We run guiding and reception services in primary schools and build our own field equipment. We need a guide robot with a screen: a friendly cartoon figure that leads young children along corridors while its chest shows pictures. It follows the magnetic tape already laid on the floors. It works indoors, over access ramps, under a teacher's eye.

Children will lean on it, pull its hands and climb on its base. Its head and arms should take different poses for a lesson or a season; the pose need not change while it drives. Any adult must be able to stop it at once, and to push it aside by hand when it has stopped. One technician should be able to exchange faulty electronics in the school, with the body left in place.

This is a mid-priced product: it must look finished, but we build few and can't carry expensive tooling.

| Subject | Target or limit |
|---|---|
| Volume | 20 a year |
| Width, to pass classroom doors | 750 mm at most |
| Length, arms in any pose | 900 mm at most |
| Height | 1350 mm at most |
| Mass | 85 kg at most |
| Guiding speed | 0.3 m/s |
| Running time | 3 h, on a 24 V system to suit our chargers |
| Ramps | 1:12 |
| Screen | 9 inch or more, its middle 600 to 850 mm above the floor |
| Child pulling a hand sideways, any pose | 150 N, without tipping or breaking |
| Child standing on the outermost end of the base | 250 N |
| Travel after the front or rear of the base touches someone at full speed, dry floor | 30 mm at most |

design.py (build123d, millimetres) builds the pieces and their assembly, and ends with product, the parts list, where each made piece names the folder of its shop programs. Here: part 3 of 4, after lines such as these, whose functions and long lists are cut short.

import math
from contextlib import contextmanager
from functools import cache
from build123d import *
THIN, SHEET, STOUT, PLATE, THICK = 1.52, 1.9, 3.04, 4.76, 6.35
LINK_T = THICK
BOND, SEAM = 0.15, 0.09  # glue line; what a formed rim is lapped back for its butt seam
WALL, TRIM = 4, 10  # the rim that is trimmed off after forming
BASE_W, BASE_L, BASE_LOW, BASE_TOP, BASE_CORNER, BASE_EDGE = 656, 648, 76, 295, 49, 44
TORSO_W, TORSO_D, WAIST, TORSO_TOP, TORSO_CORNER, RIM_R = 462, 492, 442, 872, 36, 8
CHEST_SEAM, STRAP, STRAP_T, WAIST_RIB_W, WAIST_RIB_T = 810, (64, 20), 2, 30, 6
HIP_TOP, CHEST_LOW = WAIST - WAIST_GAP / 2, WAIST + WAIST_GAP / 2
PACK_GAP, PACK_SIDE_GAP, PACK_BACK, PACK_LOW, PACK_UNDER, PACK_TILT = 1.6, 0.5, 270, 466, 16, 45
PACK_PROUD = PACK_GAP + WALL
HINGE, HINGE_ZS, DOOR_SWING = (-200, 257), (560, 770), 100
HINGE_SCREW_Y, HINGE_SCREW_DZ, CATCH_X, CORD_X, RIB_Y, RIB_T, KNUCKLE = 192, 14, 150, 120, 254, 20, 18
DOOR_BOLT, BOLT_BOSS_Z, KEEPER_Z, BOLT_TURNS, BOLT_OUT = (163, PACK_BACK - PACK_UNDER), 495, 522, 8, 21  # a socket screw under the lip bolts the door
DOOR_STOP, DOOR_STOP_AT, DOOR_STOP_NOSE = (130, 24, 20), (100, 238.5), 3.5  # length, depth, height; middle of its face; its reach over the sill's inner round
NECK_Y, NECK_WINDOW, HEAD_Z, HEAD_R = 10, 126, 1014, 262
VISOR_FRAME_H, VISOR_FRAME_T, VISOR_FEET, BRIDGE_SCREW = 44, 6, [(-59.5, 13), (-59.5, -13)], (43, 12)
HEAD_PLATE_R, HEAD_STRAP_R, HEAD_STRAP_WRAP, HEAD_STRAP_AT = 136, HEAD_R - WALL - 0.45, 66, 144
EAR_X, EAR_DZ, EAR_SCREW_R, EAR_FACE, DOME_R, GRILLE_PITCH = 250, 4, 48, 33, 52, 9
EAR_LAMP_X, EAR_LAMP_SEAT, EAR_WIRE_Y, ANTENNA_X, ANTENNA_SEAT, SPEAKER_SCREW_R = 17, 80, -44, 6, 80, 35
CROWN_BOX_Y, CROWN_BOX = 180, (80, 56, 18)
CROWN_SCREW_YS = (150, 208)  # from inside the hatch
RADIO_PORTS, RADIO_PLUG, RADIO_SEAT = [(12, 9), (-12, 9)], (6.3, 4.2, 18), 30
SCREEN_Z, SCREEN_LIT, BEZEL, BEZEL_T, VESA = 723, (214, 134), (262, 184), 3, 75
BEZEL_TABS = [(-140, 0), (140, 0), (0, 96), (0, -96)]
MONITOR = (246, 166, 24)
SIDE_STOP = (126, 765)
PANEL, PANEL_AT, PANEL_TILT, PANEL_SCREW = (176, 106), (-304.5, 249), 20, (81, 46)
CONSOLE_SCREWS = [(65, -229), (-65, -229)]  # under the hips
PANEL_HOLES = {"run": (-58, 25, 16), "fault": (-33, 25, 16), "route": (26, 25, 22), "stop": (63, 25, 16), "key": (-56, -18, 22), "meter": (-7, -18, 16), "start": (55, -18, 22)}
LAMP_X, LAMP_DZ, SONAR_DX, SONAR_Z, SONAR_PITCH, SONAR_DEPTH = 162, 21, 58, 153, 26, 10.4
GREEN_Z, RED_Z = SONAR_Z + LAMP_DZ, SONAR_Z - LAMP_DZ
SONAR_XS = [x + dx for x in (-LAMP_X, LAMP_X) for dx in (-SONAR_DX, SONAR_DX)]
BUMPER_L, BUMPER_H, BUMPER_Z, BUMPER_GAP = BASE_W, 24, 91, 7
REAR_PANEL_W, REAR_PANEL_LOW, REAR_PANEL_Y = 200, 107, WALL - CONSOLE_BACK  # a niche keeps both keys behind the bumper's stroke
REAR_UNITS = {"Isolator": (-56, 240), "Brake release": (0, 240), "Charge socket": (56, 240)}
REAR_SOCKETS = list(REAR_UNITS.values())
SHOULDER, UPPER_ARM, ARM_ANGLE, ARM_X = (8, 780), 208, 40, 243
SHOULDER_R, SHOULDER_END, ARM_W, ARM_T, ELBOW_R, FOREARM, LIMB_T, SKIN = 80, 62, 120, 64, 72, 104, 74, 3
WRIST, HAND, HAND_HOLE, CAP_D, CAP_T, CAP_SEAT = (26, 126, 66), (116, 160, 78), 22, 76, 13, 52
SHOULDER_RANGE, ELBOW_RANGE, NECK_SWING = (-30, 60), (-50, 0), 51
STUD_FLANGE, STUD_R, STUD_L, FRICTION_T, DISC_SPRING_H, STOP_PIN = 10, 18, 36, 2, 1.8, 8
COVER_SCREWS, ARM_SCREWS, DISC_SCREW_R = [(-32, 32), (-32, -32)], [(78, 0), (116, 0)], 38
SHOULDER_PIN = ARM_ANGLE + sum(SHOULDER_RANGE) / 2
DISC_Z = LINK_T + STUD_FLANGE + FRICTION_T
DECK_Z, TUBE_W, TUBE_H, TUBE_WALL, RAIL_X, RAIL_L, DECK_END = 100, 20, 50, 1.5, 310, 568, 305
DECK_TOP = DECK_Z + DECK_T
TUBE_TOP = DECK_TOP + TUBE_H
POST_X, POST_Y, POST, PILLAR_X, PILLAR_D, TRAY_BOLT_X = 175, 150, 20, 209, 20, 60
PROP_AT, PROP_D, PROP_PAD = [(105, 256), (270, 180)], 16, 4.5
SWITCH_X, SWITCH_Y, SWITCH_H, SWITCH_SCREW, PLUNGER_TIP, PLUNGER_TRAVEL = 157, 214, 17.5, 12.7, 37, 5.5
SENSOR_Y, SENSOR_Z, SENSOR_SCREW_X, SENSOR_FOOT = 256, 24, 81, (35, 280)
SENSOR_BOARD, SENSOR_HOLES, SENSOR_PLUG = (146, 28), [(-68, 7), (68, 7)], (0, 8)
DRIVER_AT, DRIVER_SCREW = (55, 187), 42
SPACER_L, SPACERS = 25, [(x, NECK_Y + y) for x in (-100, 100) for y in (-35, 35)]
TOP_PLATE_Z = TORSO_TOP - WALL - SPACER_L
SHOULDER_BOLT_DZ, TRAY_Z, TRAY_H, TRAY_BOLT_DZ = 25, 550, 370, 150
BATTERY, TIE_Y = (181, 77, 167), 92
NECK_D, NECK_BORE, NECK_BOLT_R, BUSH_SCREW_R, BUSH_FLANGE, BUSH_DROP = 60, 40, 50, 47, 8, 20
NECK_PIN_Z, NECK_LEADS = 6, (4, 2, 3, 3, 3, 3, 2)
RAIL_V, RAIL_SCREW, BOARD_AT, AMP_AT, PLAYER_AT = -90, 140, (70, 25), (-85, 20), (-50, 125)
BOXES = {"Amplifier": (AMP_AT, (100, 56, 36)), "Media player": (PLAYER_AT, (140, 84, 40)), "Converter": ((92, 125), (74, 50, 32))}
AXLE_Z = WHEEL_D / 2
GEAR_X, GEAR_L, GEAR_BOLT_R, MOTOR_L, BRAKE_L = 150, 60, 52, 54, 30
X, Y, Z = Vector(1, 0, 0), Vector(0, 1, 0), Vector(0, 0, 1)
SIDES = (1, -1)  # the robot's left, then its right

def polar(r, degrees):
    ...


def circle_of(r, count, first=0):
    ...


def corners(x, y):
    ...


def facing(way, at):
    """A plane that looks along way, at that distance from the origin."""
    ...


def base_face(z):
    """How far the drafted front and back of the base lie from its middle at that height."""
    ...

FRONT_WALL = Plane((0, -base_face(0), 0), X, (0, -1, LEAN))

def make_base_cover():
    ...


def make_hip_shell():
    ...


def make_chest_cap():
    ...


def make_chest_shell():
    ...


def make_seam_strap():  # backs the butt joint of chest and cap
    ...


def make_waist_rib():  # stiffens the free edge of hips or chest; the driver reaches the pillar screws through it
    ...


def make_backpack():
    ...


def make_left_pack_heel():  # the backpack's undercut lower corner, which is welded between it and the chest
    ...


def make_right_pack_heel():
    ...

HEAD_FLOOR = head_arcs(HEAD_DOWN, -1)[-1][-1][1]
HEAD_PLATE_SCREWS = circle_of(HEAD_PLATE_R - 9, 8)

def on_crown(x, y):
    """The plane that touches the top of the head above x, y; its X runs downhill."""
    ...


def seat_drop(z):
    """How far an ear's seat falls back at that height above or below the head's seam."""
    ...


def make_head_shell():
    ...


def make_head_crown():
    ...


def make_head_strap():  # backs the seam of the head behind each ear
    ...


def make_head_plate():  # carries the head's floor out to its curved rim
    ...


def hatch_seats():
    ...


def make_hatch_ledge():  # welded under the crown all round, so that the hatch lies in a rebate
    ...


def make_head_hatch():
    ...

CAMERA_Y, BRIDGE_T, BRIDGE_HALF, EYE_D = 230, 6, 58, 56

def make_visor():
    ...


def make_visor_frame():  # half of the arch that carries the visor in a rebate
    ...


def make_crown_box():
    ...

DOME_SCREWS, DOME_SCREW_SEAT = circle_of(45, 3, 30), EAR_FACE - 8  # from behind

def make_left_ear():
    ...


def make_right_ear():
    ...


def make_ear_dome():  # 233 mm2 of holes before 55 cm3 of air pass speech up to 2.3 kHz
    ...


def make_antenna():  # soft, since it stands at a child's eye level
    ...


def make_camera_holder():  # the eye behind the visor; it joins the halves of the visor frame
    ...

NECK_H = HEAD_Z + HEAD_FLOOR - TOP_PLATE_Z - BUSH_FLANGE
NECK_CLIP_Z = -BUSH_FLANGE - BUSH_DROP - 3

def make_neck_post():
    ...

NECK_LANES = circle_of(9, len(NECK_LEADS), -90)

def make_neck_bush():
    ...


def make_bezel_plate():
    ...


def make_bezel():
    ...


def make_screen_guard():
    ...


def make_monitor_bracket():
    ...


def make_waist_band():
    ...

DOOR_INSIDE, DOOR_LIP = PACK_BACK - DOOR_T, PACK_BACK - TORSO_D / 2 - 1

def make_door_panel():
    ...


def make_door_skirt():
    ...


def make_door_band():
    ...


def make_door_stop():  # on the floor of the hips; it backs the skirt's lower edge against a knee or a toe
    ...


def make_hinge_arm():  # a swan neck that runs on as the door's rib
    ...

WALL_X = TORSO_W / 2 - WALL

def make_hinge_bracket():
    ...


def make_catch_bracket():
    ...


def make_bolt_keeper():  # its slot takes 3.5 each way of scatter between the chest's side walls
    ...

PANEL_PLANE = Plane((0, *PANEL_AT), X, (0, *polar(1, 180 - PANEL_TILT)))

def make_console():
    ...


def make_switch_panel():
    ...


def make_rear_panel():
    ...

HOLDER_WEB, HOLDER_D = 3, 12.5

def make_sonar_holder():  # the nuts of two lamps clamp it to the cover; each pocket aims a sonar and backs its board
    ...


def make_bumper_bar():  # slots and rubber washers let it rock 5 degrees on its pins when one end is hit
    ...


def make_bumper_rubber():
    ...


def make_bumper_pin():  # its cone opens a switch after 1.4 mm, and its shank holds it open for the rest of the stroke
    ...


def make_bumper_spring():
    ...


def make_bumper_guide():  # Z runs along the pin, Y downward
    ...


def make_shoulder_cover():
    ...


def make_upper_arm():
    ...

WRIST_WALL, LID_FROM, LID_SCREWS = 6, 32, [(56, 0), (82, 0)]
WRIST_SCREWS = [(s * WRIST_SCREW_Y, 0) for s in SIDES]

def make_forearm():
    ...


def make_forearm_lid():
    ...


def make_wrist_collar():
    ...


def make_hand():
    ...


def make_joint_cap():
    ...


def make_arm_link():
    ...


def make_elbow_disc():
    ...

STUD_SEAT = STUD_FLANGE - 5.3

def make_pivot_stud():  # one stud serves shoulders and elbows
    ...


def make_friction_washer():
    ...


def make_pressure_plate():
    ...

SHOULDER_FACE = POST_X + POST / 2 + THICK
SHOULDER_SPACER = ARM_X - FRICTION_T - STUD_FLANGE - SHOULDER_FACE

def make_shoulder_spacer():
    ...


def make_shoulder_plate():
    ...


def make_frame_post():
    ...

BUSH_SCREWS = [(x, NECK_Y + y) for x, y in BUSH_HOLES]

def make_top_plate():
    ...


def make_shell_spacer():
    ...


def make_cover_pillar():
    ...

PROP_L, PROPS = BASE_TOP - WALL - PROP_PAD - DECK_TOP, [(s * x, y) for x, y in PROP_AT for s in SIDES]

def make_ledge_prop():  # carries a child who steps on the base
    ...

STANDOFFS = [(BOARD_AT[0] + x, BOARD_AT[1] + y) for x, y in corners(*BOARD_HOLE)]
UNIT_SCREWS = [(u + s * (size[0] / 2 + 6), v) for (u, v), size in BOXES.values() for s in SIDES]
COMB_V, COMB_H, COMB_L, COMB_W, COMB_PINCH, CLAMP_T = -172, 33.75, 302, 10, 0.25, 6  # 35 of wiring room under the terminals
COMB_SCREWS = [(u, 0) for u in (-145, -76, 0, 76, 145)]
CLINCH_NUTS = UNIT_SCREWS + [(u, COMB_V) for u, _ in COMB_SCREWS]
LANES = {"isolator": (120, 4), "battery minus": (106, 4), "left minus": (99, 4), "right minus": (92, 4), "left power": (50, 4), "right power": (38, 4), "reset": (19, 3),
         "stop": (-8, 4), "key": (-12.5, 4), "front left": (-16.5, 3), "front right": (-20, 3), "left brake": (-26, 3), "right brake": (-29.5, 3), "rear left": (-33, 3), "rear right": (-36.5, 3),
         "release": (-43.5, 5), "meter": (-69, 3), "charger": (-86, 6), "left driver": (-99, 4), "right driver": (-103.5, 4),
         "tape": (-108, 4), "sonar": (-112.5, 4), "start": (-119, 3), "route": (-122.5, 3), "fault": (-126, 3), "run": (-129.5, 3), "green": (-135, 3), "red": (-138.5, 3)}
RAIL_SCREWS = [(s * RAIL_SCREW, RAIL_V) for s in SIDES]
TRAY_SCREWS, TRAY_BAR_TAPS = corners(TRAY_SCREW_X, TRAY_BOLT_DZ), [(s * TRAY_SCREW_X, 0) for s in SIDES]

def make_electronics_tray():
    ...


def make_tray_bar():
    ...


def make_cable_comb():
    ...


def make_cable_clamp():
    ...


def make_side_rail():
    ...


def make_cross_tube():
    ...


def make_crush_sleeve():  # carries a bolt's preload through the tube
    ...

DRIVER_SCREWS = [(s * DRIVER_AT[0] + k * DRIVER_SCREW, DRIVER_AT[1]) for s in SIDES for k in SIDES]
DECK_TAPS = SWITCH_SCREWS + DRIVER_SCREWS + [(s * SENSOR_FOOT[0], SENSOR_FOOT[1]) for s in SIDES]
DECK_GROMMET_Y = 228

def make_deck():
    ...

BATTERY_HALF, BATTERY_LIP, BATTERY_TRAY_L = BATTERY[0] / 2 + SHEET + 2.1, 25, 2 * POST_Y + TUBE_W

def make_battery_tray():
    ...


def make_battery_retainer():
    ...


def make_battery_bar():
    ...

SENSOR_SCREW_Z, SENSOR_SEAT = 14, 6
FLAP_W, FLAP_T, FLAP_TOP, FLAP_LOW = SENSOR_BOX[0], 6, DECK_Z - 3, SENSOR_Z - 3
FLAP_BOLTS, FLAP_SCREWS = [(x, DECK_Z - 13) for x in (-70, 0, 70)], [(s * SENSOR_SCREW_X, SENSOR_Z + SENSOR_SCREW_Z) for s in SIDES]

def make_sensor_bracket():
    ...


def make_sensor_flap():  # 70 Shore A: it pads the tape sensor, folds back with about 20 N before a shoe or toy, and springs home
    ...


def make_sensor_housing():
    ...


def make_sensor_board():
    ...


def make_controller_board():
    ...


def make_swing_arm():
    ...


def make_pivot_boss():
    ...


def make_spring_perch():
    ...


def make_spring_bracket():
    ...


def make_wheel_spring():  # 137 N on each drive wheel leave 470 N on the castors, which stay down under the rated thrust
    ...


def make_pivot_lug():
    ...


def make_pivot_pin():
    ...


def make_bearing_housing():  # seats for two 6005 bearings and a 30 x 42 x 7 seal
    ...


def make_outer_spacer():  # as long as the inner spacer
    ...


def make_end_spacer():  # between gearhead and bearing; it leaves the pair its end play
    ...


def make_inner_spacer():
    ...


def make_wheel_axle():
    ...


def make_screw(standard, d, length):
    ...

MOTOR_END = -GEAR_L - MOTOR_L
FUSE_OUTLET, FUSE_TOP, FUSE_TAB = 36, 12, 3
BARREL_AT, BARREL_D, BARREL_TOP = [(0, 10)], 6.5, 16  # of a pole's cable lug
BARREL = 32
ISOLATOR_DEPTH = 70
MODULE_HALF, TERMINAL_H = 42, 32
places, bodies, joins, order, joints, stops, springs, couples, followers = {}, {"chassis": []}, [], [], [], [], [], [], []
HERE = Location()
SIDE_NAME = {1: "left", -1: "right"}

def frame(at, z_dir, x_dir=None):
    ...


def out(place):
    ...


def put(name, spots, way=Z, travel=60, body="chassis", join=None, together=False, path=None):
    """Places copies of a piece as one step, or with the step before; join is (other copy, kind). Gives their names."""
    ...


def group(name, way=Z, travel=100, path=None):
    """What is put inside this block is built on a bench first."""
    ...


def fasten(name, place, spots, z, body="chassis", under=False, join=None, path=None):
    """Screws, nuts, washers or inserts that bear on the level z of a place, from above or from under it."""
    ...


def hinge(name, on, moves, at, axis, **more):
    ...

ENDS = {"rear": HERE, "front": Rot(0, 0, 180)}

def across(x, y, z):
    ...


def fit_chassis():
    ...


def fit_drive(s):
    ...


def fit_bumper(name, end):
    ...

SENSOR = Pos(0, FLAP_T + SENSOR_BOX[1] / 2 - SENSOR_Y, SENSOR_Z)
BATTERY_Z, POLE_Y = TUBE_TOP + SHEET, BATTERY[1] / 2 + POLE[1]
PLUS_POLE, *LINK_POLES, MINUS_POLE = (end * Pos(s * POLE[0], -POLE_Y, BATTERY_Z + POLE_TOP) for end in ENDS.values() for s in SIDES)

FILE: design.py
def fit_base_electrics():
    flap = facing(-Y, SENSOR_Y - FLAP_T).location
    with group("tape sensor", -Z, 90):
        housing = put("Sensor housing", SENSOR)
        fasten("Insert M4", flap, FLAP_SCREWS, 0, join=(housing, "press"))
        put("Sensor board", SENSOR * Pos(0, 0, SENSOR_SEAT + 2))
        fasten("Tapping screw", SENSOR, SENSOR_HOLES, SENSOR_SEAT + 3.6)
        put("Sensor flap", flap, -Y)
        fasten("Wide washer M4", flap, FLAP_SCREWS, FLAP_T)
        fasten("Button screw M4x16", flap, FLAP_SCREWS, FLAP_T + 1)
        put("Sensor bracket", ENDS["front"] * Pos(0, SENSOR_Y, DECK_Z), -Y)
        fasten("Wide washer M4", flap, FLAP_BOLTS, 0, under=True)
        fasten("Button screw M4x16", flap, FLAP_BOLTS, -1, under=True)
        fasten("Lock nut M4", flap, FLAP_BOLTS, FLAP_T + SHEET)
    fasten("Button screw M4x8", ENDS["front"], DECK_TAPS[-2:], DECK_Z - SHEET, under=True)
    put("Motor driver", [Pos(s * DRIVER_AT[0], DRIVER_AT[1], DECK_TOP) for s in SIDES])
    fasten("Button screw M4x8", HERE, DRIVER_SCREWS, DECK_TOP + 3)
    ties, top = [(0, s * TIE_Y) for s in SIDES], BATTERY_Z + BATTERY[2]
    with group("battery tray"):
        put("Battery tray", Pos(0, 0, TUBE_TOP))
        put("Battery retainer", [end * Pos(0, BATTERY[1], BATTERY_Z) for end in ENDS.values()])
        fasten("Tie rod", HERE, ties, TUBE_TOP + 183)
        fasten("Nut M6", HERE, ties, TUBE_TOP, under=True)
        put("Nut M6", [Pos(*at, BATTERY_Z + SHEET) for at in ties], Z, 200)
        for s in SIDES:
            put("Cable duct", Location((s * BATTERY_HALF, 35, TUBE_TOP + 4), 180 * (s < 0)), X * s, join=("Battery tray-1", "glue"))
    fasten("Cap screw M6x65", HERE, corners(TRAY_BOLT_X, POST_Y), BATTERY_Z)
    fasten("Lock nut M6", HERE, corners(TRAY_BOLT_X, POST_Y), DECK_Z, under=True)
    for end in ENDS.values():
        put("Battery", end * Pos(0, -BATTERY[1] / 2, BATTERY_Z), Z, 200)
    put("Main fuse", PLUS_POLE)
    fasten("Cap screw M5x10", PLUS_POLE, [(0, 0)], FUSE_TAB)
    for pole in (*LINK_POLES, MINUS_POLE):
        lug = put("Pole lug", pole)
        fasten("Washer M5", pole, [(0, 0)], 1)
        fasten("Cap screw M5x10", pole, [(0, 0)], 2)
        put("Pole boot", pole, join=(lug, "press"))
    put("Battery bar", Pos(0, 0, top))
    fasten("Lock nut M6", HERE, ties, top + PLATE)


TRAY = frame((0, POST / 2 + THICK - POST_Y, TRAY_Z), Y, -X)
MODULES = {"Branch fuses": (-130, 36, 65), "Minus terminal": (-99, 24, 48), "Contactor": (-72.5, 27, 80), "Safety relay": (-19, 22.5, 95), "Plug terminals": (20, 54, 55),
           "Brake relay": (52.5, 9, 75), "Battery guard": (67, 18, 60), "Charge relay": (85, 16, 70)}
TWIN = 28  # from the first contactor to the second
NECK = Pos(0, NECK_Y, TOP_PLATE_Z + BUSH_FLANGE)


def fit_frame():
    put("Cover pillar", [Pos(*at, TUBE_TOP) for at in corners(PILLAR_X, POST_Y)])
    fasten("Cap screw M6x65", HERE, corners(PILLAR_X, POST_Y), DECK_Z, under=True)
    props = [at for x, y in PROP_AT for at in corners(x, y)]
    for at, prop in zip(props, fasten("Ledge prop", HERE, props, DECK_TOP)):
        put("Ledge pad", Pos(*at, DECK_TOP + PROP_L), join=(prop, "glue"))
    fasten("Cap screw M6x16", HERE, props, DECK_Z, under=True)
    put("Frame post", [Pos(*at, TUBE_TOP) for at in corners(POST_X, POST_Y)])
    fasten("Cap screw M8x70", HERE, corners(POST_X, POST_Y), DECK_Z, under=True)
    for s in SIDES:
        side = frame((s * POST_X, 0, SHOULDER[1]), X * s, Y)
        put("Shoulder plate", across(s * (SHOULDER_FACE - THICK / 2) - THICK / 2, 0, SHOULDER[1]), X * s)
        fasten("Button screw M5x35", side, corners(POST_Y, SHOULDER_BOLT_DZ), POST / 2 + THICK)
        fasten("Post washer", side, corners(POST_Y, SHOULDER_BOLT_DZ), -POST / 2, under=True)  # they bridge the slot
        fasten("Lock nut M5", side, corners(POST_Y, SHOULDER_BOLT_DZ), -POST / 2 - 2, under=True)
    put("Tray bar", [TRAY * Pos(0, s * TRAY_BOLT_DZ, -THICK) for s in SIDES], path=[Y * 20, X * 420])
    fasten("Button screw M5x35", TRAY, corners(POST_X, TRAY_BOLT_DZ), 0, path=[Y * 150, X * 450])
    fasten("Post washer", TRAY, corners(POST_X, TRAY_BOLT_DZ), -THICK - POST, under=True)
    fasten("Lock nut M5", TRAY, corners(POST_X, TRAY_BOLT_DZ), -THICK - POST - 2, under=True)
    with group("electronics", Y, 520):
        tray = put("Electronics tray", TRAY)
        put("Standoff", [TRAY * Pos(*at) for at in STANDOFFS], -Y, join=(tray, "press"))
        fasten("Clinch nut M4", TRAY, CLINCH_NUTS, 0, under=True, join=(tray, "press"))
        put("Controller board", TRAY * Pos(*BOARD_AT, 8), Y)
        fasten("Cap screw M3x6", TRAY, STANDOFFS, 9.6)
        for name, (at, _) in BOXES.items():
            put(name, TRAY * Pos(*at, SHEET), Y)
        fasten("Button screw M4x8", TRAY, UNIT_SCREWS, SHEET + 3)
        rail = put("DIN rail", TRAY * Pos(0, RAIL_V, SHEET), Y)
        fasten("Button screw M4x10", TRAY, RAIL_SCREWS, SHEET + 1)
        fasten("Lock nut M4", TRAY, RAIL_SCREWS, 0, under=True)
        for name, (u, _, _) in MODULES.items():
            put(name, [TRAY * Pos(u + k * TWIN, RAIL_V, SHEET) for k in range(2 if name == "Contactor" else 1)], Y, join=(rail, "snap"))
        comb = TRAY * Pos(0, COMB_V, SHEET)
        put("Cable comb", comb, Y)
        put("Cable clamp", comb * Pos(0, 0, COMB_H), Y)
        fasten("Cap screw M4x45", comb, COMB_SCREWS, COMB_H + CLAMP_T)
    fasten("Button screw M5x10", TRAY, TRAY_SCREWS, SHEET)
    with group("neck"):
        put("Top plate", Pos(0, 0, TOP_PLATE_Z - PLATE))
        bush = put("Neck bush", Pos(0, NECK_Y, TOP_PLATE_Z))
        fasten("Washer M8", HERE, BUSH_SCREWS, TOP_PLATE_Z + BUSH_FLANGE)
        screws = fasten("Cap screw M8x25", HERE, BUSH_SCREWS, TOP_PLATE_Z + BUSH_FLANGE + 1.6)  # class 12.9
        fasten("Lock nut M8", HERE, BUSH_SCREWS, TOP_PLATE_Z - PLATE, under=True)
        with group("neck post"):
            post = put("Neck post", NECK, body="head")
            pin = put("Neck stop pin", NECK * frame((0, -NECK_BORE / 2, NECK_PIN_Z), -Y), -Y, body="head", join=(post, "press"))
            put("Neck grommet", NECK * Pos(0, 0, NECK_H - 9), body="head", join=(post, "press"))
        put("Neck spring", NECK * Pos(0, 0, NECK_CLIP_Z), -Z, body="head")
        put("Neck circlip", NECK * Pos(0, 0, NECK_CLIP_Z - 2), -Z, body="head")
        put("Shell spacer", [Pos(*at, TOP_PLATE_Z) for at in SPACERS])
        fasten("Button screw M6x16", HERE, SPACERS, TOP_PLATE_Z - PLATE, under=True)
    fasten("Button screw M8x20", HERE, corners(POST_X, POST_Y), TOP_PLATE_Z)
    hinge("neck", "chassis", "head", NECK.position, Z, range=[-NECK_SWING, NECK_SWING], holds_by=["Neck spring-1", bush])
    stops.extend({"joint": "neck", "at": s * NECK_SWING, "between": [pin, screw]} for s, screw in zip((-1, 1), screws[1:]))


def mount(name, spots, d, wall):
    """Lamps or switches through panel holes, each with its ring nut behind."""
    put(name, spots, out(spots[0]), BARREL + 5)
    if name == "Start button":
        put("Start lens", spots[0] * Pos(0, 0, 2), together=True)
    put(f"Ring nut M{d}", [spot * Pos(0, 0, -wall) for spot in spots], -out(spots[0]), BARREL + 5)


PANEL_UNITS = {"run": "Run lamp", "fault": "Fault lamp", "route": "Route selector", "stop": "Panel stop", "key": "Key switch", "meter": "Voltmeter", "start": "Start button"}
BASE_FRONT, BASE_REAR = FRONT_WALL.location, facing(Y, REAR_PANEL_Y).location


def fit_base_cover():
    panel = PANEL_PLANE.location
    with group("base cover", Z, 850):
        cover = put("Base cover", HERE)
        with group("console", -Y, 120):
            console = put("Console", Pos(0, *PANEL_AT), join=(cover, "glue"))
            fasten("Insert M4", panel, corners(*PANEL_SCREW), -SHEET, join=(console, "press"))
            fasten("Insert M4", HERE, CONSOLE_SCREWS, BASE_TOP - WALL, join=(console, "press"))
        fasten("Countersunk screw M4x12", HERE, CONSOLE_SCREWS, BASE_TOP)
        with group("switch panel", out(panel), 60):
            put("Switch panel", panel * Pos(0, 0, -SHEET))
            for key, (x, y, d) in PANEL_HOLES.items():
                mount(PANEL_UNITS[key], [panel * Pos(x, y)], d, SHEET)
        fasten("Button screw M4x10", panel, corners(*PANEL_SCREW), 0)
        for s, side in SIDE_NAME.items():
            with group(f"{side} sonars", Y, 30):
                put("Sonar holder", BASE_FRONT * Pos(s * LAMP_X, SONAR_Z, -WALL))
                for k in SIDES:
                    spot = BASE_FRONT * Location((s * LAMP_X + k * SONAR_DX, SONAR_Z, -SONAR_DEPTH), 90)
                    sonar = put("Sonar", spot, -Y, 30)
                    put("Sonar pad", spot, -Y, 30, join=(sonar, "glue"))
        mount("Green lamp", [BASE_FRONT * Pos(s * LAMP_X, GREEN_Z) for s in SIDES], 22, WALL + HOLDER_WEB)
        mount("Red lamp", [BASE_FRONT * Pos(s * LAMP_X, RED_Z) for s in SIDES], 22, WALL + HOLDER_WEB)
        with group("rear panel", Y, 120):
            niche = put("Rear panel", HERE, join=(cover, "glue"))
            fasten("Insert M4", Rot(0, 0, 180), CONSOLE_SCREWS, BASE_TOP - WALL, join=(niche, "press"))
            for name, at in REAR_UNITS.items():
                mount(name, [BASE_REAR * Pos(*at)], 22, WALL - BOND)
            put("Isolator block", BASE_REAR * Pos(*REAR_UNITS["Isolator"]), -Y, 30)
        fasten("Countersunk screw M4x12", Rot(0, 0, 180), CONSOLE_SCREWS, BASE_TOP)
    with group("hips", Z, 620):
        hip = put("Hip shell", HERE)
        put("Waist rib", Pos(0, 0, HIP_TOP - WAIST_RIB_T), join=(hip, "glue"))
        put("Door stop", [Pos(s * DOOR_STOP_AT[0], DOOR_STOP_AT[1], BASE_TOP + WALL) for s in SIDES], join=(hip, "glue"))
    for i, j in corners(1, 1):
        fasten("Wide washer M6", HERE, [(i * PILLAR_X, j * POST_Y)], BASE_TOP + WALL, path=[Z * 30, Vector(-40 * i, -50 * j, 0), Z * 200, X * 200 * i])
    fasten("Button screw M6x20", HERE, corners(PILLAR_X, POST_Y), BASE_TOP + WALL + 2)
    with group("waist band", Z, 480):  # the collar that locates the chest over the hips
        band = put("Waist band", Pos(0, 0, WAIST))
        foam = put("Waist foam", Pos(0, 0, WAIST), join=(band, "glue"))
    joins.append([foam, hip, "glue"])


CHEST = frame((0, -TORSO_D / 2, SCREEN_Z), -Y, X)
STOP_SEATS = {s: frame((s * TORSO_W / 2, *SIDE_STOP), X * s, Y) for s in SIDES}

def fit_torso():
    feet, back = [(0, k * HINGE_SCREW_DZ) for k in SIDES], frame((0, WALL - TORSO_D / 2, SCREEN_Z), Y, -X)
    with group("torso", Z, 480):
        chest = put("Chest shell", HERE)
        put("Waist rib", Pos(0, 0, CHEST_LOW), -Z, join=(chest, "glue"))
        straps = [strap for way, half, along in ((-Y, TORSO_D / 2, 160), (X, TORSO_W / 2, 110), (-X, TORSO_W / 2, 110))
                  for strap in fasten("Seam strap", facing(way, half).location, [(s * along, CHEST_SEAM) for s in SIDES], -WALL - BOND, under=True, join=(chest, "glue"))]
        cap = put("Chest cap", HERE)
        joins.extend([cap, other, "glue"] for other in (chest, *straps))
        with group("bezel", -Y, 30):
            bezel = put("Bezel", CHEST * Pos(0, 0, BEZEL_T))
            put("Bezel plate", CHEST, Y, join=(bezel, "glue"))
            put("Screen guard", CHEST, Y, join=(bezel, "glue"))
        with group("screen", Y, 520):
            put("Monitor", back)
            put("Display", CHEST * Pos(0, 0, -WALL), together=True)
            put("Monitor bracket", back * Pos(0, 0, MONITOR[2]), Y)
            fasten("Button screw M4x8", back, corners(VESA / 2, VESA / 2), MONITOR[2] + THIN)
        fasten("Bezel screw", CHEST, BEZEL_TABS, BEZEL_T)
        fasten("Lock nut M4", back, BEZEL_TABS[:2], THIN)
        for tab, lean in zip(BEZEL_TABS[2:], (0.25, 0)):
            fasten("Lock nut M4", back, [tab], lean, path=[Y * 80, Z * -60, Y * 460])
        for name, piece, s, z in (("keeper", "Bolt keeper", 1, KEEPER_Z), ("catch", "Catch bracket", 1, HINGE_ZS[1]),
                                  ("lower hinge", "Hinge bracket", -1, HINGE_ZS[0]), ("upper hinge", "Hinge bracket", -1, HINGE_ZS[1])):
            wall = frame((s * WALL_X, HINGE_SCREW_Y, z), X * s, Y)
            with group(name, path=[X * -s * 70, Y * 110]):
                bracket = put(piece, Pos(wall.position))
                fasten("Insert M4", wall, feet, 0, join=(bracket, "press"))
                if s < 0:
                    arm = put("Hinge arm", Pos(*HINGE, z), X, body="door")
                    fasten("Cap screw M5x45", HERE, [HINGE], z + KNUCKLE)
                    fasten("Lock nut M5", HERE, [HINGE], z - KNUCKLE, under=True)
                if z == HINGE_ZS[1]:
                    put("Catch magnet", frame((CATCH_X, RIB_Y, z), Y * -s), Y * s, 10, "door" if s < 0 else "chassis", (arm if s < 0 else bracket, "glue"))
            fasten("Countersunk screw M4x12", wall, feet, WALL)
        fasten("Nylon washer", HERE, SPACERS, TORSO_TOP)
        pack = put("Backpack", HERE, Y, 400)
        for side in SIDE_NAME.values():
            heel = put(f"{side.title()} pack heel", HERE, -Z)
            joins.extend([heel, other, "glue"] for other in (pack, chest))
        for s, seat in STOP_SEATS.items():
            put("Stop guard", seat * Rot(0, 0, -25 * s), X * s)
            mount("Side stop", [seat * Pos(0, 0, 2)], 22, WALL + 2)
    fasten("Washer M6", HERE, SPACERS, TORSO_TOP + PACK_PROUD)
    fasten("Button screw M6x20", HERE, SPACERS, TORSO_TOP + PACK_PROUD + 1.6)
    with group("door", Y, 80):
        panel = put("Door panel", Pos(0, PACK_BACK, PACK_LOW), body="door")
        skirt = put("Door skirt", Pos(0, TORSO_D / 2, WAIST), -Y, body="door", join=(panel, "glue"))
        fasten("Insert M4", HERE, [DOOR_BOLT], BOLT_BOSS_Z, "door", join=(skirt, "press"))
        put("Door band", frame((0, TORSO_D / 2, WAIST), Y, X), Y, body="door", join=(skirt, "glue"))
    joins.extend([panel, f"Hinge arm-{k}", "glue"] for k in (1, 2))
    fasten("Cap screw M4x35", HERE, [DOOR_BOLT], PACK_LOW, "door bolt", True)
    joints.append({"name": "door bolt", "type": "screw", "on": "door", "moves": "door bolt", "at": (*DOOR_BOLT, PACK_LOW), "axis": -Z, "pitch": 0.7, "range": [0, 360 * BOLT_OUT], "comes_out": True})
    hinge("door", "chassis", "door", (*HINGE, HINGE_ZS[0]), Z, range=[0, DOOR_SWING], after={"door bolt": 360 * BOLT_TURNS}, holds_by=["Catch magnet-1", "Catch magnet-2"])
    # The check cord comes taut just before the open stop and takes its load
    stops.extend([{"joint": "door", "at": 0, "between": ["Hinge arm-2", "Catch bracket-1"]}, {"joint": "door", "at": DOOR_SWING, "between": ["Hinge arm-2", pack]}])


def fit_stud(name, place, screw, body):
    with group(f"{name} stud", out(place), 30):
        stud = put("Pivot stud", place, body=body)
        pin = put("Joint stop pin", place * Pos(STUD_R, 0, 0), out(place), body=body, join=(stud, "press"))
    fasten(screw, place, circle_of(STUD_R, 3, 60), STUD_SEAT, body)
    return place, pin, put("Friction washer", place * Pos(0, 0, STUD_FLANGE), out(place), body=body)


def clamp_joint(name, limb, z, on, moves, swing, plate, stud, pin, washer, shell):
    """Two disc springs press the limb's plate between two friction washers with 1850 N: 13 N m against 3.4 of weight."""
    way, seat = out(limb), z + FRICTION_T + STOUT
    keyed = frame(limb.position + way * z, way, Plane(stud).x_dir)
    put("Friction washer", keyed, way, 90, on)
    put("Pressure plate", keyed * Pos(0, 0, FRICTION_T), way, 90, on)
    put("Disc spring", limb * Pos(0, 0, seat + DISC_SPRING_H) * Rot(180, 0, 0), way, 90, on)
    put("Disc spring", limb * Pos(0, 0, seat + DISC_SPRING_H), way, 90, on)
    put("Lock nut M12", limb * Pos(0, 0, seat + 2 * DISC_SPRING_H), way, 90, on)
    put("Joint cap", frame(limb.position + way * LIMB_T, way, (0, *polar(1, -ARM_ANGLE))), way, 20, moves, (shell, "snap"))
    hinge(name, on, moves, limb.position, -X, range=swing, holds_by=[washer, plate])
    stops.extend({"joint": name, "at": at, "between": [pin, plate]} for at in swing)


def fit_arm(s):
    side, way = SIDE_NAME[s], X * s
    upper, fore = f"{side} upper arm", f"{side} forearm"
    arm = frame((s * ARM_X, *SHOULDER), way, (0, *polar(1, -90 - ARM_ANGLE)))
    elbow = frame((arm * Pos(UPPER_ARM, 0)).position, way, -Y)
    wrist = frame((elbow * Pos(FOREARM, 0, LIMB_T / 2)).position, -Y, Z)
    root = frame((s * SHOULDER_FACE, *SHOULDER), way, (0, *polar(1, -90 - SHOULDER_PIN)))
    put("Shoulder spacer", root, way)
    shoulder_stud = fit_stud(f"{side} shoulder", root * Pos(0, 0, SHOULDER_SPACER), "Cap screw M5x55", "chassis")
    with group(f"{side} arm", way, 60):
        link = put("Arm link", arm, body=upper)
        elbow_stud = fit_stud(f"{side} elbow", arm * Pos(UPPER_ARM, 0, LINK_T), "Cap screw M5x10", upper)
        for name, spots in (("Upper arm", ARM_SCREWS), ("Shoulder cover", COVER_SCREWS)):
            with group(f"{side} {name.lower()} shell", way):
                cover = put(name, arm, body=upper)
                fasten("Insert M4", arm, spots, LINK_T, upper, True, (cover, "press"))
            fasten("Countersunk screw M4x12", arm, spots, 0, upper, True)
        with group(fore, way):
            shell, spots = put("Forearm", elbow, body=fore), circle_of(DISC_SCREW_R, 3, 60)
            fasten("Insert M4", elbow, spots, DISC_Z + PLATE, fore, True, (shell, "press"))
            fasten("Insert M4", elbow, LID_SCREWS, SKIN, fore, True, (shell, "press"))
            put("Wrist collar", wrist, -Y, body=fore)
            with group(f"{side} hand", -Y):
                hand = put("Hand", wrist * Pos(0, 0, WRIST[0]), body=fore)
                fasten("Insert M4", wrist, WRIST_SCREWS, WRIST[0], fore, True, (hand, "press"))
                put("Hand pad", wrist * Pos(0, 0, WRIST[0] + HAND[0]), -Y, body=fore, join=(hand, "glue"))
            fasten("Cap screw M4x40", wrist, WRIST_SCREWS, -WRIST_WALL, fore, True)
            plate = put("Elbow disc", elbow * Location((0, 0, DISC_Z + PLATE * (s < 0)), (180 * (s < 0), 0, 0)), -way, body=fore)
            fasten("Button screw M4x12", elbow, spots, DISC_Z, fore, True)
            put("Forearm lid", elbow, -way, body=fore)
            fasten("Countersunk screw M4x12", elbow, LID_SCREWS, 0, fore, True)
        clamp_joint(f"{side} elbow", elbow, DISC_Z + PLATE, upper, fore, ELBOW_RANGE, plate, *elbow_stud, shell)
    clamp_joint(f"{side} shoulder", arm, LINK_T, "chassis", upper, SHOULDER_RANGE, link, *shoulder_stud, cover)


HEAD = Pos(0, NECK_Y, HEAD_Z)
CROWN = HEAD * on_crown(0, CROWN_BOX_Y).location


def fit_head():
    seats = [HEAD * seat.location for seat in hatch_seats()]
    crown_seats = [HEAD * on_crown(0, y).location for y in CROWN_SCREW_YS]
    with group("head"):
        shell = put("Head shell", HEAD, body="head")
        put("Head plate", HEAD * Pos(0, 0, HEAD_FLOOR + WALL), body="head", travel=150)
        fasten("Countersunk screw M4x12", HEAD, HEAD_PLATE_SCREWS, HEAD_FLOOR, "head", True)
        straps = put("Head strap", [HEAD * Rot(0, 0, s * HEAD_STRAP_AT) for s in SIDES], body="head", join=(shell, "glue"))
        with group("crown"):
            crown = put("Head crown", HEAD, body="head")
            ledge = put("Hatch ledge", HEAD, -Z, 160, "head", (crown, "glue"))
            for seat in seats:
                fasten("Short insert M4", seat, [(0, 0)], -WALL - BOND, "head", join=(ledge, "press"))
        joins.extend([crown, other, "glue"] for other in (shell, *straps))
        lens, halves = HEAD * frame((0, -CAMERA_Y, 0), Y, X), []
        for s, side in SIDE_NAME.items():
            half = HEAD * Rot(0, 180 * (s < 0), 0)
            foot = half * across(EAR_X - WALL - seat_drop(VISOR_FEET[0][1]), 0, 0)
            with group(f"{side} visor frame", path=[Vector(-137 * s, 224, 0), Z * 220]):
                halves.append(put("Visor frame", half, body="head"))
                fasten("Insert M4", foot, VISOR_FEET, 0, "head", join=(halves[-1], "press"))
                fasten("Insert M4", lens, [(s * BRIDGE_SCREW[0], k * BRIDGE_SCREW[1]) for k in SIDES], -BRIDGE_T, "head", join=(halves[-1], "press"))
            fasten("Countersunk screw M4x12", foot, VISOR_FEET, WALL, "head")
        with group("camera", path=[Y * 250, Z * 220]):
            put("Camera holder", HEAD * Pos(0, -CAMERA_Y, 0), body="head")
            put("Camera", lens, Y, body="head")
            fasten("Tapping screw", lens, corners(14, 14), 1.6, "head")
        fasten("Button screw M4x12", lens, corners(*BRIDGE_SCREW), 0, "head", path=[Y * 250, Z * 220])
        visor = put("Visor", HEAD, -Y, 170, "head")
        joins.extend([visor, half, "glue"] for half in halves)
        for s in SIDES:
            at, way = HEAD * Pos(s * EAR_X, 0, EAR_DZ), X * s
            axis = frame(at.position, way, Y * s)
            with group(f"{SIDE_NAME[s]} ear", way, 60):
                ear = put(f"{SIDE_NAME[s].title()} ear", at, body="head")
                fasten("Insert M4", axis, circle_of(EAR_SCREW_R, 3, 90), 0, "head", True, (ear, "press"))
                put("Loudspeaker", axis * Pos(0, 0, EAR_FACE), way, body="head")
                fasten("Tapping screw", axis, circle_of(SPEAKER_SCREW_R, 4, 45), EAR_FACE + 2, "head")
                put("Ear lamp", at * frame((s * EAR_LAMP_X, -EAR_LAMP_SEAT, 0), -Y), -Y, body="head", join=(ear, "glue"))
                put("Antenna", at * Pos(s * ANTENNA_X, 0, ANTENNA_SEAT), body="head", join=(ear, "glue"))
                put("Ear dome", axis * Pos(0, 0, EAR_FACE - 5), way, body="head")
                fasten("Tapping screw", axis, DOME_SCREWS, DOME_SCREW_SEAT, "head", True, path=[way * -60])
            for y, z in circle_of(EAR_SCREW_R, 3, 90):
                fasten("Button screw M4x12", axis, [(y, z)], -WALL - seat_drop(abs(EAR_DZ + z) + 2), "head", True, path=[way * -200, Z * 250])
    fasten("Washer M6", HEAD, circle_of(NECK_BOLT_R, 4, 45), HEAD_FLOOR + WALL + PLATE, "head")
    fasten("Button screw M6x20", HEAD, circle_of(NECK_BOLT_R, 4, 45), HEAD_FLOOR + WALL + PLATE + 1.6, "head")
    with group("hatch", Z, 120):
        put("Head hatch", HEAD, body="head")
        with group("crown box", out(CROWN), 40):
            box = put("Crown box", CROWN, body="head")
            for seat in crown_seats:
                fasten("Insert M4", seat, [(0, 0)], 0.2, "head", True, (box, "press"))
            radio = put("Radio", CROWN * Pos(0, 0, CROWN_BOX[2] - SKIN), -out(CROWN), body="head", join=(box, "glue"))
            put("Radio plug", [CROWN * Pos(RADIO_SEAT, *port) for port in RADIO_PORTS], Plane(CROWN).x_dir, 30, "head", (radio, "press"))
        for seat in crown_seats:
            fasten("Button screw M4x12", seat, [(0, 0)], -WALL - 0.06, "head", True)
    for seat in seats:
        fasten("Countersunk screw M4x12", seat, [(0, 0)], 0, "head")


# ---------------------------------------------------------------- Wiring
def lead(d, colour, *points, head_from=None):
    """A cable along straight runs with rounded corners; from the point head_from on it turns with the head."""
    points, through = [Vector(p) for p in points], []
    for k, (a, b) in enumerate(zip(points, points[1:])):
        way, ends = (b - a).normalized(), (k == 0, k == len(points) - 2)
        ease = min(5 * d, (b - a).length * (0.9 if any(ends) else 0.48))
        for index, at in ((k, a if ends[0] else a + way * ease), (k + 1, b if ends[1] else b - way * ease)):
            through.append(["head" if head_from is not None and index >= head_from else "chassis", at, way])
    return {"d": d, "finish": f"{colour} rubber", "through": through}


def on_tray(u, v, height):
    return (TRAY * Pos(u, v, SHEET + height)).position


def terminal(name, side, along=0, height=TERMINAL_H):
    """A terminal on top of (side 1) or under (side -1) a rail module."""
    return on_tray(MODULES[name][0] + along, RAIL_V + side * MODULE_HALF, height)


PLUGS = {"supply": (-50, -36), "left driver": (-33, -36), "right driver": (-12, -36), "tape": (6, -36), "sonar": (26, -36), "safety": (48, -36), "panel": (46, 36), "lamps": (26, 36), "left ear": (-50, 36), "right ear": (-36, 36), "brake": (-22, 36)}
RAIL_TOP, UNDER_COMB = TRAY_Z + RAIL_V + MODULE_HALF, TRAY_Z + COMB_V - 22


def socket(name, side, along=0):
    (u, v), (_, height, depth) = BOXES[name]
    return on_tray(u + along, v + side * (height / 2 + 3), depth - 10)


def plug(name):
    return on_tray(BOARD_AT[0] + PLUGS[name][0], BOARD_AT[1] + PLUGS[name][1], 9.6 - SHEET)


def run(start, *legs):
    """Points from start, each leg ("x", "y" or "z", where to) along one axis."""
    points = [list(Vector(start))]
    for axis, to in legs:
        points.append([to if a == axis else v for a, v in zip("xyz", points[-1])])
    return [p for p, before in zip(points, [None] + points) if not before or math.dist(p, before) > 0.01]


def bridge(a, b, axis, reach):
    """From a to b by a loop that stands out to reach along the axis."""
    return run(a, (axis, reach)) + run(b, (axis, reach))[::-1]


def in_lane(name, z=TRAY_Z + RAIL_V - MODULE_HALF):
    """A point on a cable's way through the comb; by default at the rail's lower terminals."""
    x, d = LANES[name]
    return on_tray(-x, z - TRAY_Z, COMB_H + COMB_PINCH - d / 2)


def combed(name, colour, *points):
    return lead(LANES[name][1], colour, *points)


def from_board(start, reach, name):
    return [*run(start, ("y", reach)), (LANES[name][0], reach, start.Z - 20), (LANES[name][0], reach, start.Z - 54), in_lane(name)]


def forward(name):
    """From under the comb toward the front of the base."""
    return [in_lane(name, UNDER_COMB), (LANES[name][0], -135, 315)]


def to_panel(name, key=None, side=0):
    x, y, _ = PANEL_HOLES[key or name]
    back, behind = (PANEL_PLANE.from_local_coords((x + side, y, -depth)) for depth in (BARREL, BARREL + 40))
    lane = LANES[name][0]
    level = behind.Z - (x - lane) / 8
    return [*forward(name), (lane, -135, level), (lane, -175, level), behind, back]


def link(d, colour, height, a, b, rise=20):
    """A loop between two upper terminals of the rail, each (module, along)."""
    return lead(d, colour, *bridge(terminal(a[0], 1, a[1], height), terminal(b[0], 1, b[1], height), "z", RAIL_TOP + rise))


def wiring():
    *link_lugs, minus_lug = ((pole * Pos(*BARREL_AT[0], 5)).position for pole in (*LINK_POLES, MINUS_POLE))
    isolator, release, charger = ((BASE_REAR * Pos(*at, -depth)).position for at, depth in zip(REAR_SOCKETS, (ISOLATOR_DEPTH, BARREL, BARREL)))
    sonar_y, driver_z = SONAR_DEPTH + 8 - base_face(SONAR_Z), DECK_TOP + 32
    side_stop, screen = (STOP_SEATS[1] * Pos(0, 0, 2 - BARREL)).position, Vector(0, WALL + MONITOR[2] + 5 - TORSO_D / 2, SCREEN_Z - 69)
    near, far, over_tray = DRIVER_AT[1] - 16, DRIVER_AT[1] + 16, TRAY_Z + TRAY_H / 2 + 22
    cables = [
        # Batteries, main fuse on the plus pole, isolator and charging
        lead(4, "red", *bridge(*link_lugs, "z", 376)),
        lead(4, "red", *run((PLUS_POLE * Pos(0, FUSE_OUTLET, FUSE_TOP)).position, ("z", 372), ("x", 116), ("y", -85), ("z", 193), ("y", 152), ("z", isolator.Z + 8), ("x", isolator.X), ("y", isolator.Y))),
        combed("battery minus", "black", *run(minus_lug, ("z", 380), ("x", LANES["battery minus"][0])), in_lane("battery minus", UNDER_COMB - 4), in_lane("battery minus")),
        combed("isolator", "red", in_lane("isolator"), in_lane("isolator", 330), *run((116, -106, 260), ("z", 186), ("y", 160), ("z", isolator.Z - 8), ("x", isolator.X), ("y", isolator.Y))),
        combed("charger", "black", in_lane("charger"), in_lane("charger", 330), *run((-100, -112, 250), ("z", 164), ("y", 200), ("z", charger.Z), ("x", charger.X), ("y", charger.Y))),
        # Drive supply: the plus alone passes both contactors
        link(4, "red", 32, ("Branch fuses", 12), ("Contactor", -9)),
        link(4, "red", 32, ("Contactor", 0), ("Contactor", TWIN - 2)),
        # Control supply: to the plug terminals, out to the key and back, then by the battery guard to safety relay and converter
        link(3, "red", 41, ("Branch fuses", 0), ("Plug terminals", -10)),
        link(3, "red", 41, ("Plug terminals", -4), ("Battery guard", -4)),
        link(3, "black", 15, ("Minus terminal", 8), ("Battery guard", -4)),
        link(3, "red", 27, ("Battery guard", -4), ("Safety relay", 6)),
        link(3, "black", 19, ("Battery guard", -4), ("Safety relay", 6)),
        lead(4, "red", *run(terminal("Battery guard", 1, 5, 22), ("z", RAIL_TOP + 22), ("x", -148), ("z", 624), ("x", socket("Converter", -1, 20).X)), socket("Converter", -1, 20)),
        link(3, "red", 10, ("Branch fuses", -12), ("Charge relay", 0)),
        link(3, "black", 6, ("Minus terminal", 4), ("Charge relay", 4)),
        # Stop chain; coils and mirror contacts of the contactors; reset; signal to the controller; switch panel
        link(3, "yellow", 32, ("Safety relay", 6), ("Plug terminals", 0)),
        link(3, "yellow", 32, ("Plug terminals", 12), ("Charge relay", 0), 26),
        link(3, "yellow", 37, ("Safety relay", -6), ("Contactor", 9)),
        link(3, "yellow", 27, ("Safety relay", -2), ("Contactor", TWIN + 2)),
        *[lead(4, "yellow", *run(terminal("Plug terminals", 1, along, 37), ("z", RAIL_TOP + 44), ("y", -50), ("x", s * 150), ("z", 660), ("y", side_stop.Y), ("x", s * 197), ("z", side_stop.Z - 25)),
               (s * side_stop.X, side_stop.Y, side_stop.Z - 7)) for s, along in ((1, -14), (-1, 8.5))],
        lead(3, "yellow", *run(plug("safety"), ("y", -64), ("z", 562)), *run(terminal("Safety relay", 1, 4, 37), ("z", 562), ("y", -64))[::-1]),
        combed("reset", "yellow", in_lane("reset"), *to_panel("reset", "start", 4)),
        *[combed(name, colour, in_lane(name), *to_panel(name)) for name, colour in (("stop", "yellow"), ("key", "grey"), ("meter", "grey"))],
        *[combed(name, "grey", *from_board(plug("panel") + X * (3 * k - 4.5), 4 * k - 96, name), *to_panel(name)) for k, name in enumerate(("run", "fault", "route", "start"))],
        # Brake supply: safety relay, brake relay, plug terminals; their 0 V; seven cores to the release switch
        link(3, "red", 23, ("Safety relay", 2), ("Brake relay", 0)),
        link(3, "red", 13, ("Brake relay", 0), ("Plug terminals", 10), 14),
        link(3, "black", 21, ("Minus terminal", 0), ("Plug terminals", 4), 26),
        lead(3, "grey", *run(plug("brake"), ("y", terminal("Brake relay", 1, 0, 37).Y)), *run(terminal("Brake relay", 1, 0, 37), ("z", 570))[::-1]),
        combed("release", "yellow", in_lane("release"), in_lane("release", 250), *run((-110, -124, 225), ("z", 181), ("y", 188), ("z", release.Z), ("x", release.X), ("y", release.Y))),
        # 12 V and signals on the tray
        lead(3, "red", *run(socket("Converter", -1, -22), ("z", 626), ("y", -78), ("x", plug("supply").X), ("z", plug("supply").Z)), plug("supply")),
        lead(3, "red", *bridge(socket("Converter", 1, -22), socket("Media player", 1, 56), "z", 731)),
        lead(3, "red", *run(socket("Converter", -1, -14), ("z", 620), ("y", -72), ("x", socket("Amplifier", 1, 20).X)), *run(socket("Amplifier", 1, 20), ("z", 620))[::-1]),
        lead(3, "black", *bridge(socket("Media player", -1, -22), socket("Amplifier", 1, -10), "z", 615)),
        lead(4, "black", *run(on_tray(BOARD_AT[0] - 62, BOARD_AT[1], 9.6 - SHEET), ("y", -70), ("x", socket("Media player", -1, 26).X)), *run(socket("Media player", -1, 26), ("z", 600))[::-1]),
        # Screen: video and 12 V
        lead(5, "black", *run(socket("Media player", 1, 35), ("z", over_tray), ("y", -170), ("z", screen.Z), ("y", screen.Y))),
        lead(3, "red", *run(socket("Converter", 1), ("z", over_tray), ("y", -170), ("x", -15), ("z", screen.Z), ("y", screen.Y))),
        # Tape sensor and sonars
        combed("tape", "grey", *from_board(plug("tape"), -80, "tape"), *forward("tape")[:1], *run(forward("tape")[1], ("z", 183), ("y", -200), ("x", 0), ("y", -DECK_GROMMET_Y), ("z", 80)),
               *run((SENSOR * Pos(*SENSOR_PLUG, SENSOR_SEAT + 3.6)).position, ("z", 52))[::-1]),
        combed("sonar", "grey", *from_board(plug("sonar"), -85, "sonar"), *forward("sonar")[:1], *run(forward("sonar")[1], ("z", 193), ("y", -215), ("x", -84), ("y", -276)),
               *run((SONAR_XS[1] + 6, -276, SONAR_Z + 3), ("y", sonar_y))),
        *[lead(3, "grey", *bridge((a + 5, sonar_y, SONAR_Z), (b + 5, sonar_y, SONAR_Z - 3), "y", -284)) for a, b in zip(SONAR_XS, SONAR_XS[1:])],
    ]
    # Base lamps: to the right one, and on to the left
    for k, (name, z) in enumerate((("green", GREEN_Z), ("red", RED_Z))):
        lamp_y = BARREL - base_face(z)
        cables += [combed(name, "grey", *from_board(plug("lamps") + Z * (3 * k - 1.5), 4 * k - 76, name), *forward(name)[:1], *run(forward(name)[1], ("z", 204 + 6 * k), ("y", -235 - 6 * k), ("x", -LAMP_X - 4 + 8 * k), ("z", z - 3), ("y", lamp_y))),
                   lead(3, "grey", *bridge((-LAMP_X, lamp_y, z + 3), (LAMP_X, lamp_y, z + 3), "y", -270))]
    for s, side in SIDE_NAME.items():
        x = s * DRIVER_AT[0]
        motor, brake = (s * (GEAR_X - GEAR_L - 28), 50, AXLE_Z), (s * (GEAR_X + MOTOR_END - 19), 42, AXLE_Z)
        cables += [
            # Each drive, by the ducts beside the batteries: plus from the contactors, unswitched minus, commands; then motor phases with Hall signals, and the brake's two cores from the plug terminals
            *[combed(name, colour, in_lane(name), in_lane(name, 300), (LANES[name][0], -108 - 7 * k, 265), *run((5 + s * 104.5, -92 - 7 * k, 265), ("z", 184 - 7 * k), ("y", near), ("x", x + s * (8 * k - 10)), ("z", driver_z)))
              for k, (name, colour) in enumerate(((f"{side} power", "red"), (f"{side} minus", "black")))],
            combed(f"{side} driver", "grey", *from_board(plug(f"{side} driver"), 2.5 * s - 72.5, f"{side} driver"), in_lane(f"{side} driver", 335), *run((2.25 * s - 113.25, -104, 285), ("z", 193), ("y", near + 3 * s), ("x", x - s * 18), ("z", driver_z))),
            lead(6, "black", *run(motor, ("y", 85)), (motor[0], 130, 62), (s * 6, 190, 62), *run((s * 6, DECK_GROMMET_Y + 3, 62), ("z", 128)), (s * 6, 225, 172), *run((x + s * 15, far, driver_z), ("z", 172))[::-1]),
            lead(3, "black", *run(brake, ("y", 85)), (brake[0], 130, 72), (s * 2, 190, 72), *run((s * 2, DECK_GROMMET_Y - 8, 72), ("z", 163 - 1.5 * s), ("x", 100), ("y", -124 - 2 * s), ("z", 306 - 2 * s), ("x", LANES[f"{side} brake"][0])),
                 in_lane(f"{side} brake", 306 - 2 * s), in_lane(f"{side} brake"))]
        for cable in cables[-2:]:
            for point in cable["through"][:2]:
                point[0] = f"{side} swing"
            del cable["through"][2:4]
        # Bumper switches, in series with the stop buttons
        ahead = [*forward(f"front {side}")[:1], *run(forward(f"front {side}")[1], ("z", 174), ("y", -190))]
        astern = [in_lane(f"rear {side}", 296 - 4 * s), *run((-106, -86 - 3 * s, 296 - 4 * s), ("z", 165 - 3 * s), ("y", DECK_GROMMET_Y + 4 - 3 * s), ("z", 120 + 2 * s))]
        for e, name, way in ((-1, f"front {side}", ahead), (1, f"rear {side}", astern)):
            cables.append(combed(name, "yellow", in_lane(name), *way, *run((s * 7, e * (DECK_GROMMET_Y - 4), way[-1][2]), ("z", 80), ("x", s * 40)),
                                 *run((s * (SWITCH_X - 9), e * SWITCH_Y, BUMPER_Z), ("x", s * 60))[::-1]))

    # Through the neck, whose grommet carries them: loudspeakers, ear lamps, radio and camera
    def up_neck(colour, start, lane, level, *beyond):
        x, y = NECK_LANES[lane][0], NECK_Y + NECK_LANES[lane][1]
        below = [*start, (*start[-1][:2], 765 + 4 * lane), (x, y, 765 + 4 * lane)]
        return lead(NECK_LEADS[lane], colour, *below, (x, y, HEAD_Z + HEAD_FLOOR), (x, y, level), *beyond, head_from=len(below))

    ear_z = HEAD_Z + EAR_DZ
    cables.append(up_neck("black", [list(socket("Media player", 1, 50))], 0, HEAD_Z, (0, NECK_Y - CAMERA_Y + 7, HEAD_Z)))
    for s in SIDES:
        wire_y, lamp_x = NECK_Y + EAR_WIRE_Y, s * (EAR_X + EAR_LAMP_X)
        cables += [up_neck("black", run(socket("Amplifier", 1, -25 - 5 * s), ("z", 617), ("y", -74)), 2 * s % 7, ear_z, (s * (EAR_X + EAR_FACE - 32), NECK_Y, ear_z)),
                   up_neck("blue", run(plug(f"{SIDE_NAME[s]} ear"), ("y", -84)), s % 7, ear_z - 20, (s * 180, wire_y, ear_z), (lamp_x, wire_y, ear_z), (lamp_x, NECK_Y + 16 - EAR_LAMP_SEAT, ear_z)),
                   up_neck("light grey", [list(socket("Media player", 1, 23 - 34 * s))], 3 * s % 7, HEAD_Z, (s * 1.7, 220, HEAD_Z), (s * 1.7, 288, HEAD_Z), (s * 22, 286, HEAD_Z + 55),
                           *[(CROWN * Pos(RADIO_SEAT + RADIO_PLUG[2] + x, *RADIO_PORTS[s > 0])).position for x in (18, 0)])]
    return cables


def check_cord():
    """A 600 mm polyester cord, knotted through the left rear post and the door's upper rib."""
    top, rib_y = TRAY_Z + TRAY_BOLT_DZ, (RIB_Y + DOOR_INSIDE) / 2
    return {"d": 3, "finish": "white plastic", "through": [["chassis", (POST_X, POST_Y - POST / 2, top), Y], ["chassis", (POST_X, POST_Y + POST / 2, top), Y],
                                                           ["door", (CORD_X, rib_y, HINGE_ZS[1] - RIB_T / 2), Z], ["door", (CORD_X, rib_y, HINGE_ZS[1] + RIB_T / 2), Z]]}


if __name__ == "__main__":
    fit_chassis()
    for s in SIDES:
        fit_drive(s)
    for name, end in ENDS.items():
        fit_bumper(name, end)
    fit_base_electrics()
    fit_frame()
    fit_base_cover()
    fit_torso()
    for s in SIDES:
        fit_arm(s)
    fit_head()

    def copies(name, piece):
        return [place * piece for place in places[name]]

    assembly = Compound(children=[
        *copies("Base cover", make_base_cover()),  # Base cover
        *copies("Hip shell", make_hip_shell()),  # Hip shell
        *copies("Chest shell", make_chest_shell()),  # Chest shell
        *copies("Chest cap", make_chest_cap()),  # Chest cap
        *copies("Seam strap", make_seam_strap()),  # Seam strap
        *copies("Waist rib", make_waist_rib()),  # Waist rib
        *copies("Head shell", make_head_shell()),  # Head shell
        *copies("Head crown", make_head_crown()),  # Head crown
        *copies("Head strap", make_head_strap()),  # Head strap
        *copies("Head plate", make_head_plate()),  # Head plate
        *copies("Hatch ledge", make_hatch_ledge()),  # Hatch ledge
        *copies("Backpack", make_backpack()),  # Backpack
        *copies("Left pack heel", make_left_pack_heel()),  # Left pack heel
        *copies("Right pack heel", make_right_pack_heel()),  # Right pack heel
        *copies("Head hatch", make_head_hatch()),  # Head hatch
        *copies("Crown box", make_crown_box()),  # Crown box
        *copies("Upper arm", make_upper_arm()),  # Upper arm
        *copies("Forearm", make_forearm()),  # Forearm
        *copies("Forearm lid", make_forearm_lid()),  # Forearm lid
        *copies("Door panel", make_door_panel()),  # Door panel
        *copies("Console", make_console()),  # Console
        *copies("Left ear", make_left_ear()),  # Left ear
        *copies("Right ear", make_right_ear()),  # Right ear
        *copies("Waist band", make_waist_band()),  # Waist band
        *copies("Door band", make_door_band()),  # Door band
        *copies("Bezel plate", make_bezel_plate()),  # Bezel plate
        *copies("Wrist collar", make_wrist_collar()),  # Wrist collar
        *copies("Joint cap", make_joint_cap()),  # Joint cap
        *copies("Ear dome", make_ear_dome()),  # Ear dome
        *copies("Bezel", make_bezel()),  # Bezel
        *copies("Shoulder cover", make_shoulder_cover()),  # Shoulder cover
        *copies("Hand", make_hand()),  # Hand
        *copies("Visor", make_visor()),  # Visor
        *copies("Visor frame", make_visor_frame()),  # Visor frame
        *copies("Screen guard", make_screen_guard()),  # Screen guard
        *copies("Camera holder", make_camera_holder()),  # Camera holder
        *copies("Rear panel", make_rear_panel()),  # Rear panel
        *copies("Sensor housing", make_sensor_housing()),  # Sensor housing
        *copies("Door skirt", make_door_skirt()),  # Door skirt
        *copies("Door stop", make_door_stop()),  # Door stop
        *copies("Antenna", make_antenna()),  # Antenna
        *copies("Cable comb", make_cable_comb()),  # Cable comb
        *copies("Hinge arm", make_hinge_arm()),  # Hinge arm
        *copies("Hinge bracket", make_hinge_bracket()),  # Hinge bracket
        *copies("Catch bracket", make_catch_bracket()),  # Catch bracket
        *copies("Bolt keeper", make_bolt_keeper()),  # Bolt keeper
        *copies("Sonar holder", make_sonar_holder()),  # Sonar holder
        *copies("Bumper guide", make_bumper_guide()),  # Bumper guide
        *copies("Bumper rubber", make_bumper_rubber()),  # Bumper rubber
        *copies("Neck bush", make_neck_bush()),  # Neck bush
        *copies("Friction washer", make_friction_washer()),  # Friction washer
        *copies("Switch panel", make_switch_panel()),  # Switch panel
        *copies("Monitor bracket", make_monitor_bracket()),  # Monitor bracket
        *copies("Electronics tray", make_electronics_tray()),  # Electronics tray
        *copies("Sensor bracket", make_sensor_bracket()),  # Sensor bracket
        *copies("Sensor flap", make_sensor_flap()),  # Sensor flap
        *copies("Battery tray", make_battery_tray()),  # Battery tray
        *copies("Battery retainer", make_battery_retainer()),  # Battery retainer
        *copies("Pressure plate", make_pressure_plate()),  # Pressure plate
        *copies("Top plate", make_top_plate()),  # Top plate
        *copies("Bumper bar", make_bumper_bar()),  # Bumper bar
        *copies("Cable clamp", make_cable_clamp()),  # Cable clamp
        *copies("Battery bar", make_battery_bar()),  # Battery bar
        *copies("Elbow disc", make_elbow_disc()),  # Elbow disc
        *copies("Shoulder spacer", make_shoulder_spacer()),  # Shoulder spacer
        *copies("Outer spacer", make_outer_spacer()),  # Outer spacer
        *copies("End spacer", make_end_spacer()),  # End spacer
        *copies("Arm link", make_arm_link()),  # Arm link
        *copies("Shoulder plate", make_shoulder_plate()),  # Shoulder plate
        *copies("Tray bar", make_tray_bar()),  # Tray bar
        *copies("Frame post", make_frame_post()),  # Frame post
        *copies("Shell spacer", make_shell_spacer()),  # Shell spacer
        *copies("Cover pillar", make_cover_pillar()),  # Cover pillar
        *copies("Ledge prop", make_ledge_prop()),  # Ledge prop
        *copies("Neck post", make_neck_post()),  # Neck post
        *copies("Bearing housing", make_bearing_housing()),  # Bearing housing
        *copies("Side rail", make_side_rail()),  # Side rail
        *copies("Cross tube", make_cross_tube()),  # Cross tube
        *copies("Swing arm", make_swing_arm()),  # Swing arm
        *copies("Pivot boss", make_pivot_boss()),  # Pivot boss
        *copies("Spring perch", make_spring_perch()),  # Spring perch
        *copies("Pivot lug", make_pivot_lug()),  # Pivot lug
        *copies("Deck", make_deck()),  # Deck
        *copies("Spring bracket", make_spring_bracket()),  # Spring bracket

        *copies("Pivot pin", make_pivot_pin()),  # Pivot pin
        *copies("Inner spacer", make_inner_spacer()),  # Inner spacer
        *copies("Crush sleeve", make_crush_sleeve()),  # Crush sleeve
        *copies("Wheel axle", make_wheel_axle()),  # Wheel axle
        *copies("Pivot stud", make_pivot_stud()),  # Pivot stud
        *copies("Bumper pin", make_bumper_pin()),  # Bumper pin
        *copies("Wheel spring", make_wheel_spring()),  # Wheel spring
        *copies("Bumper spring", make_bumper_spring()),  # Bumper spring
        *copies("Sensor board", make_sensor_board()),  # Sensor board
        *copies("Controller board", make_controller_board()),  # Controller board
        *copies("Button screw M4x8", make_screw("ISO7380", 4, 8)),  # Button screw M4x8
        *copies("Button screw M4x10", make_screw("ISO7380", 4, 10)),  # Button screw M4x10
        *copies("Button screw M4x12", make_screw("ISO7380", 4, 12)),  # Button screw M4x12
        *copies("Button screw M4x16", make_screw("ISO7380", 4, 16)),  # Button screw M4x16
        *copies("Bezel screw", make_screw("ISO7380", 4, 16)),  # Bezel screw
        *copies("Button screw M5x10", make_screw("ISO7380", 5, 10)),  # Button screw M5x10
        *copies("Button screw M5x35", make_screw("ISO7380", 5, 35)),  # Button screw M5x35
        *copies("Button screw M6x16", make_screw("ISO7380", 6, 16)),  # Button screw M6x16
        *copies("Button screw M6x20", make_screw("ISO7380", 6, 20)),  # Button screw M6x20
        *copies("Button screw M8x20", make_screw("ISO7380", 8, 20)),  # Button screw M8x20
        *copies("Cap screw M3x6", make_screw("ISO4762", 3, 6)),  # Cap screw M3x6
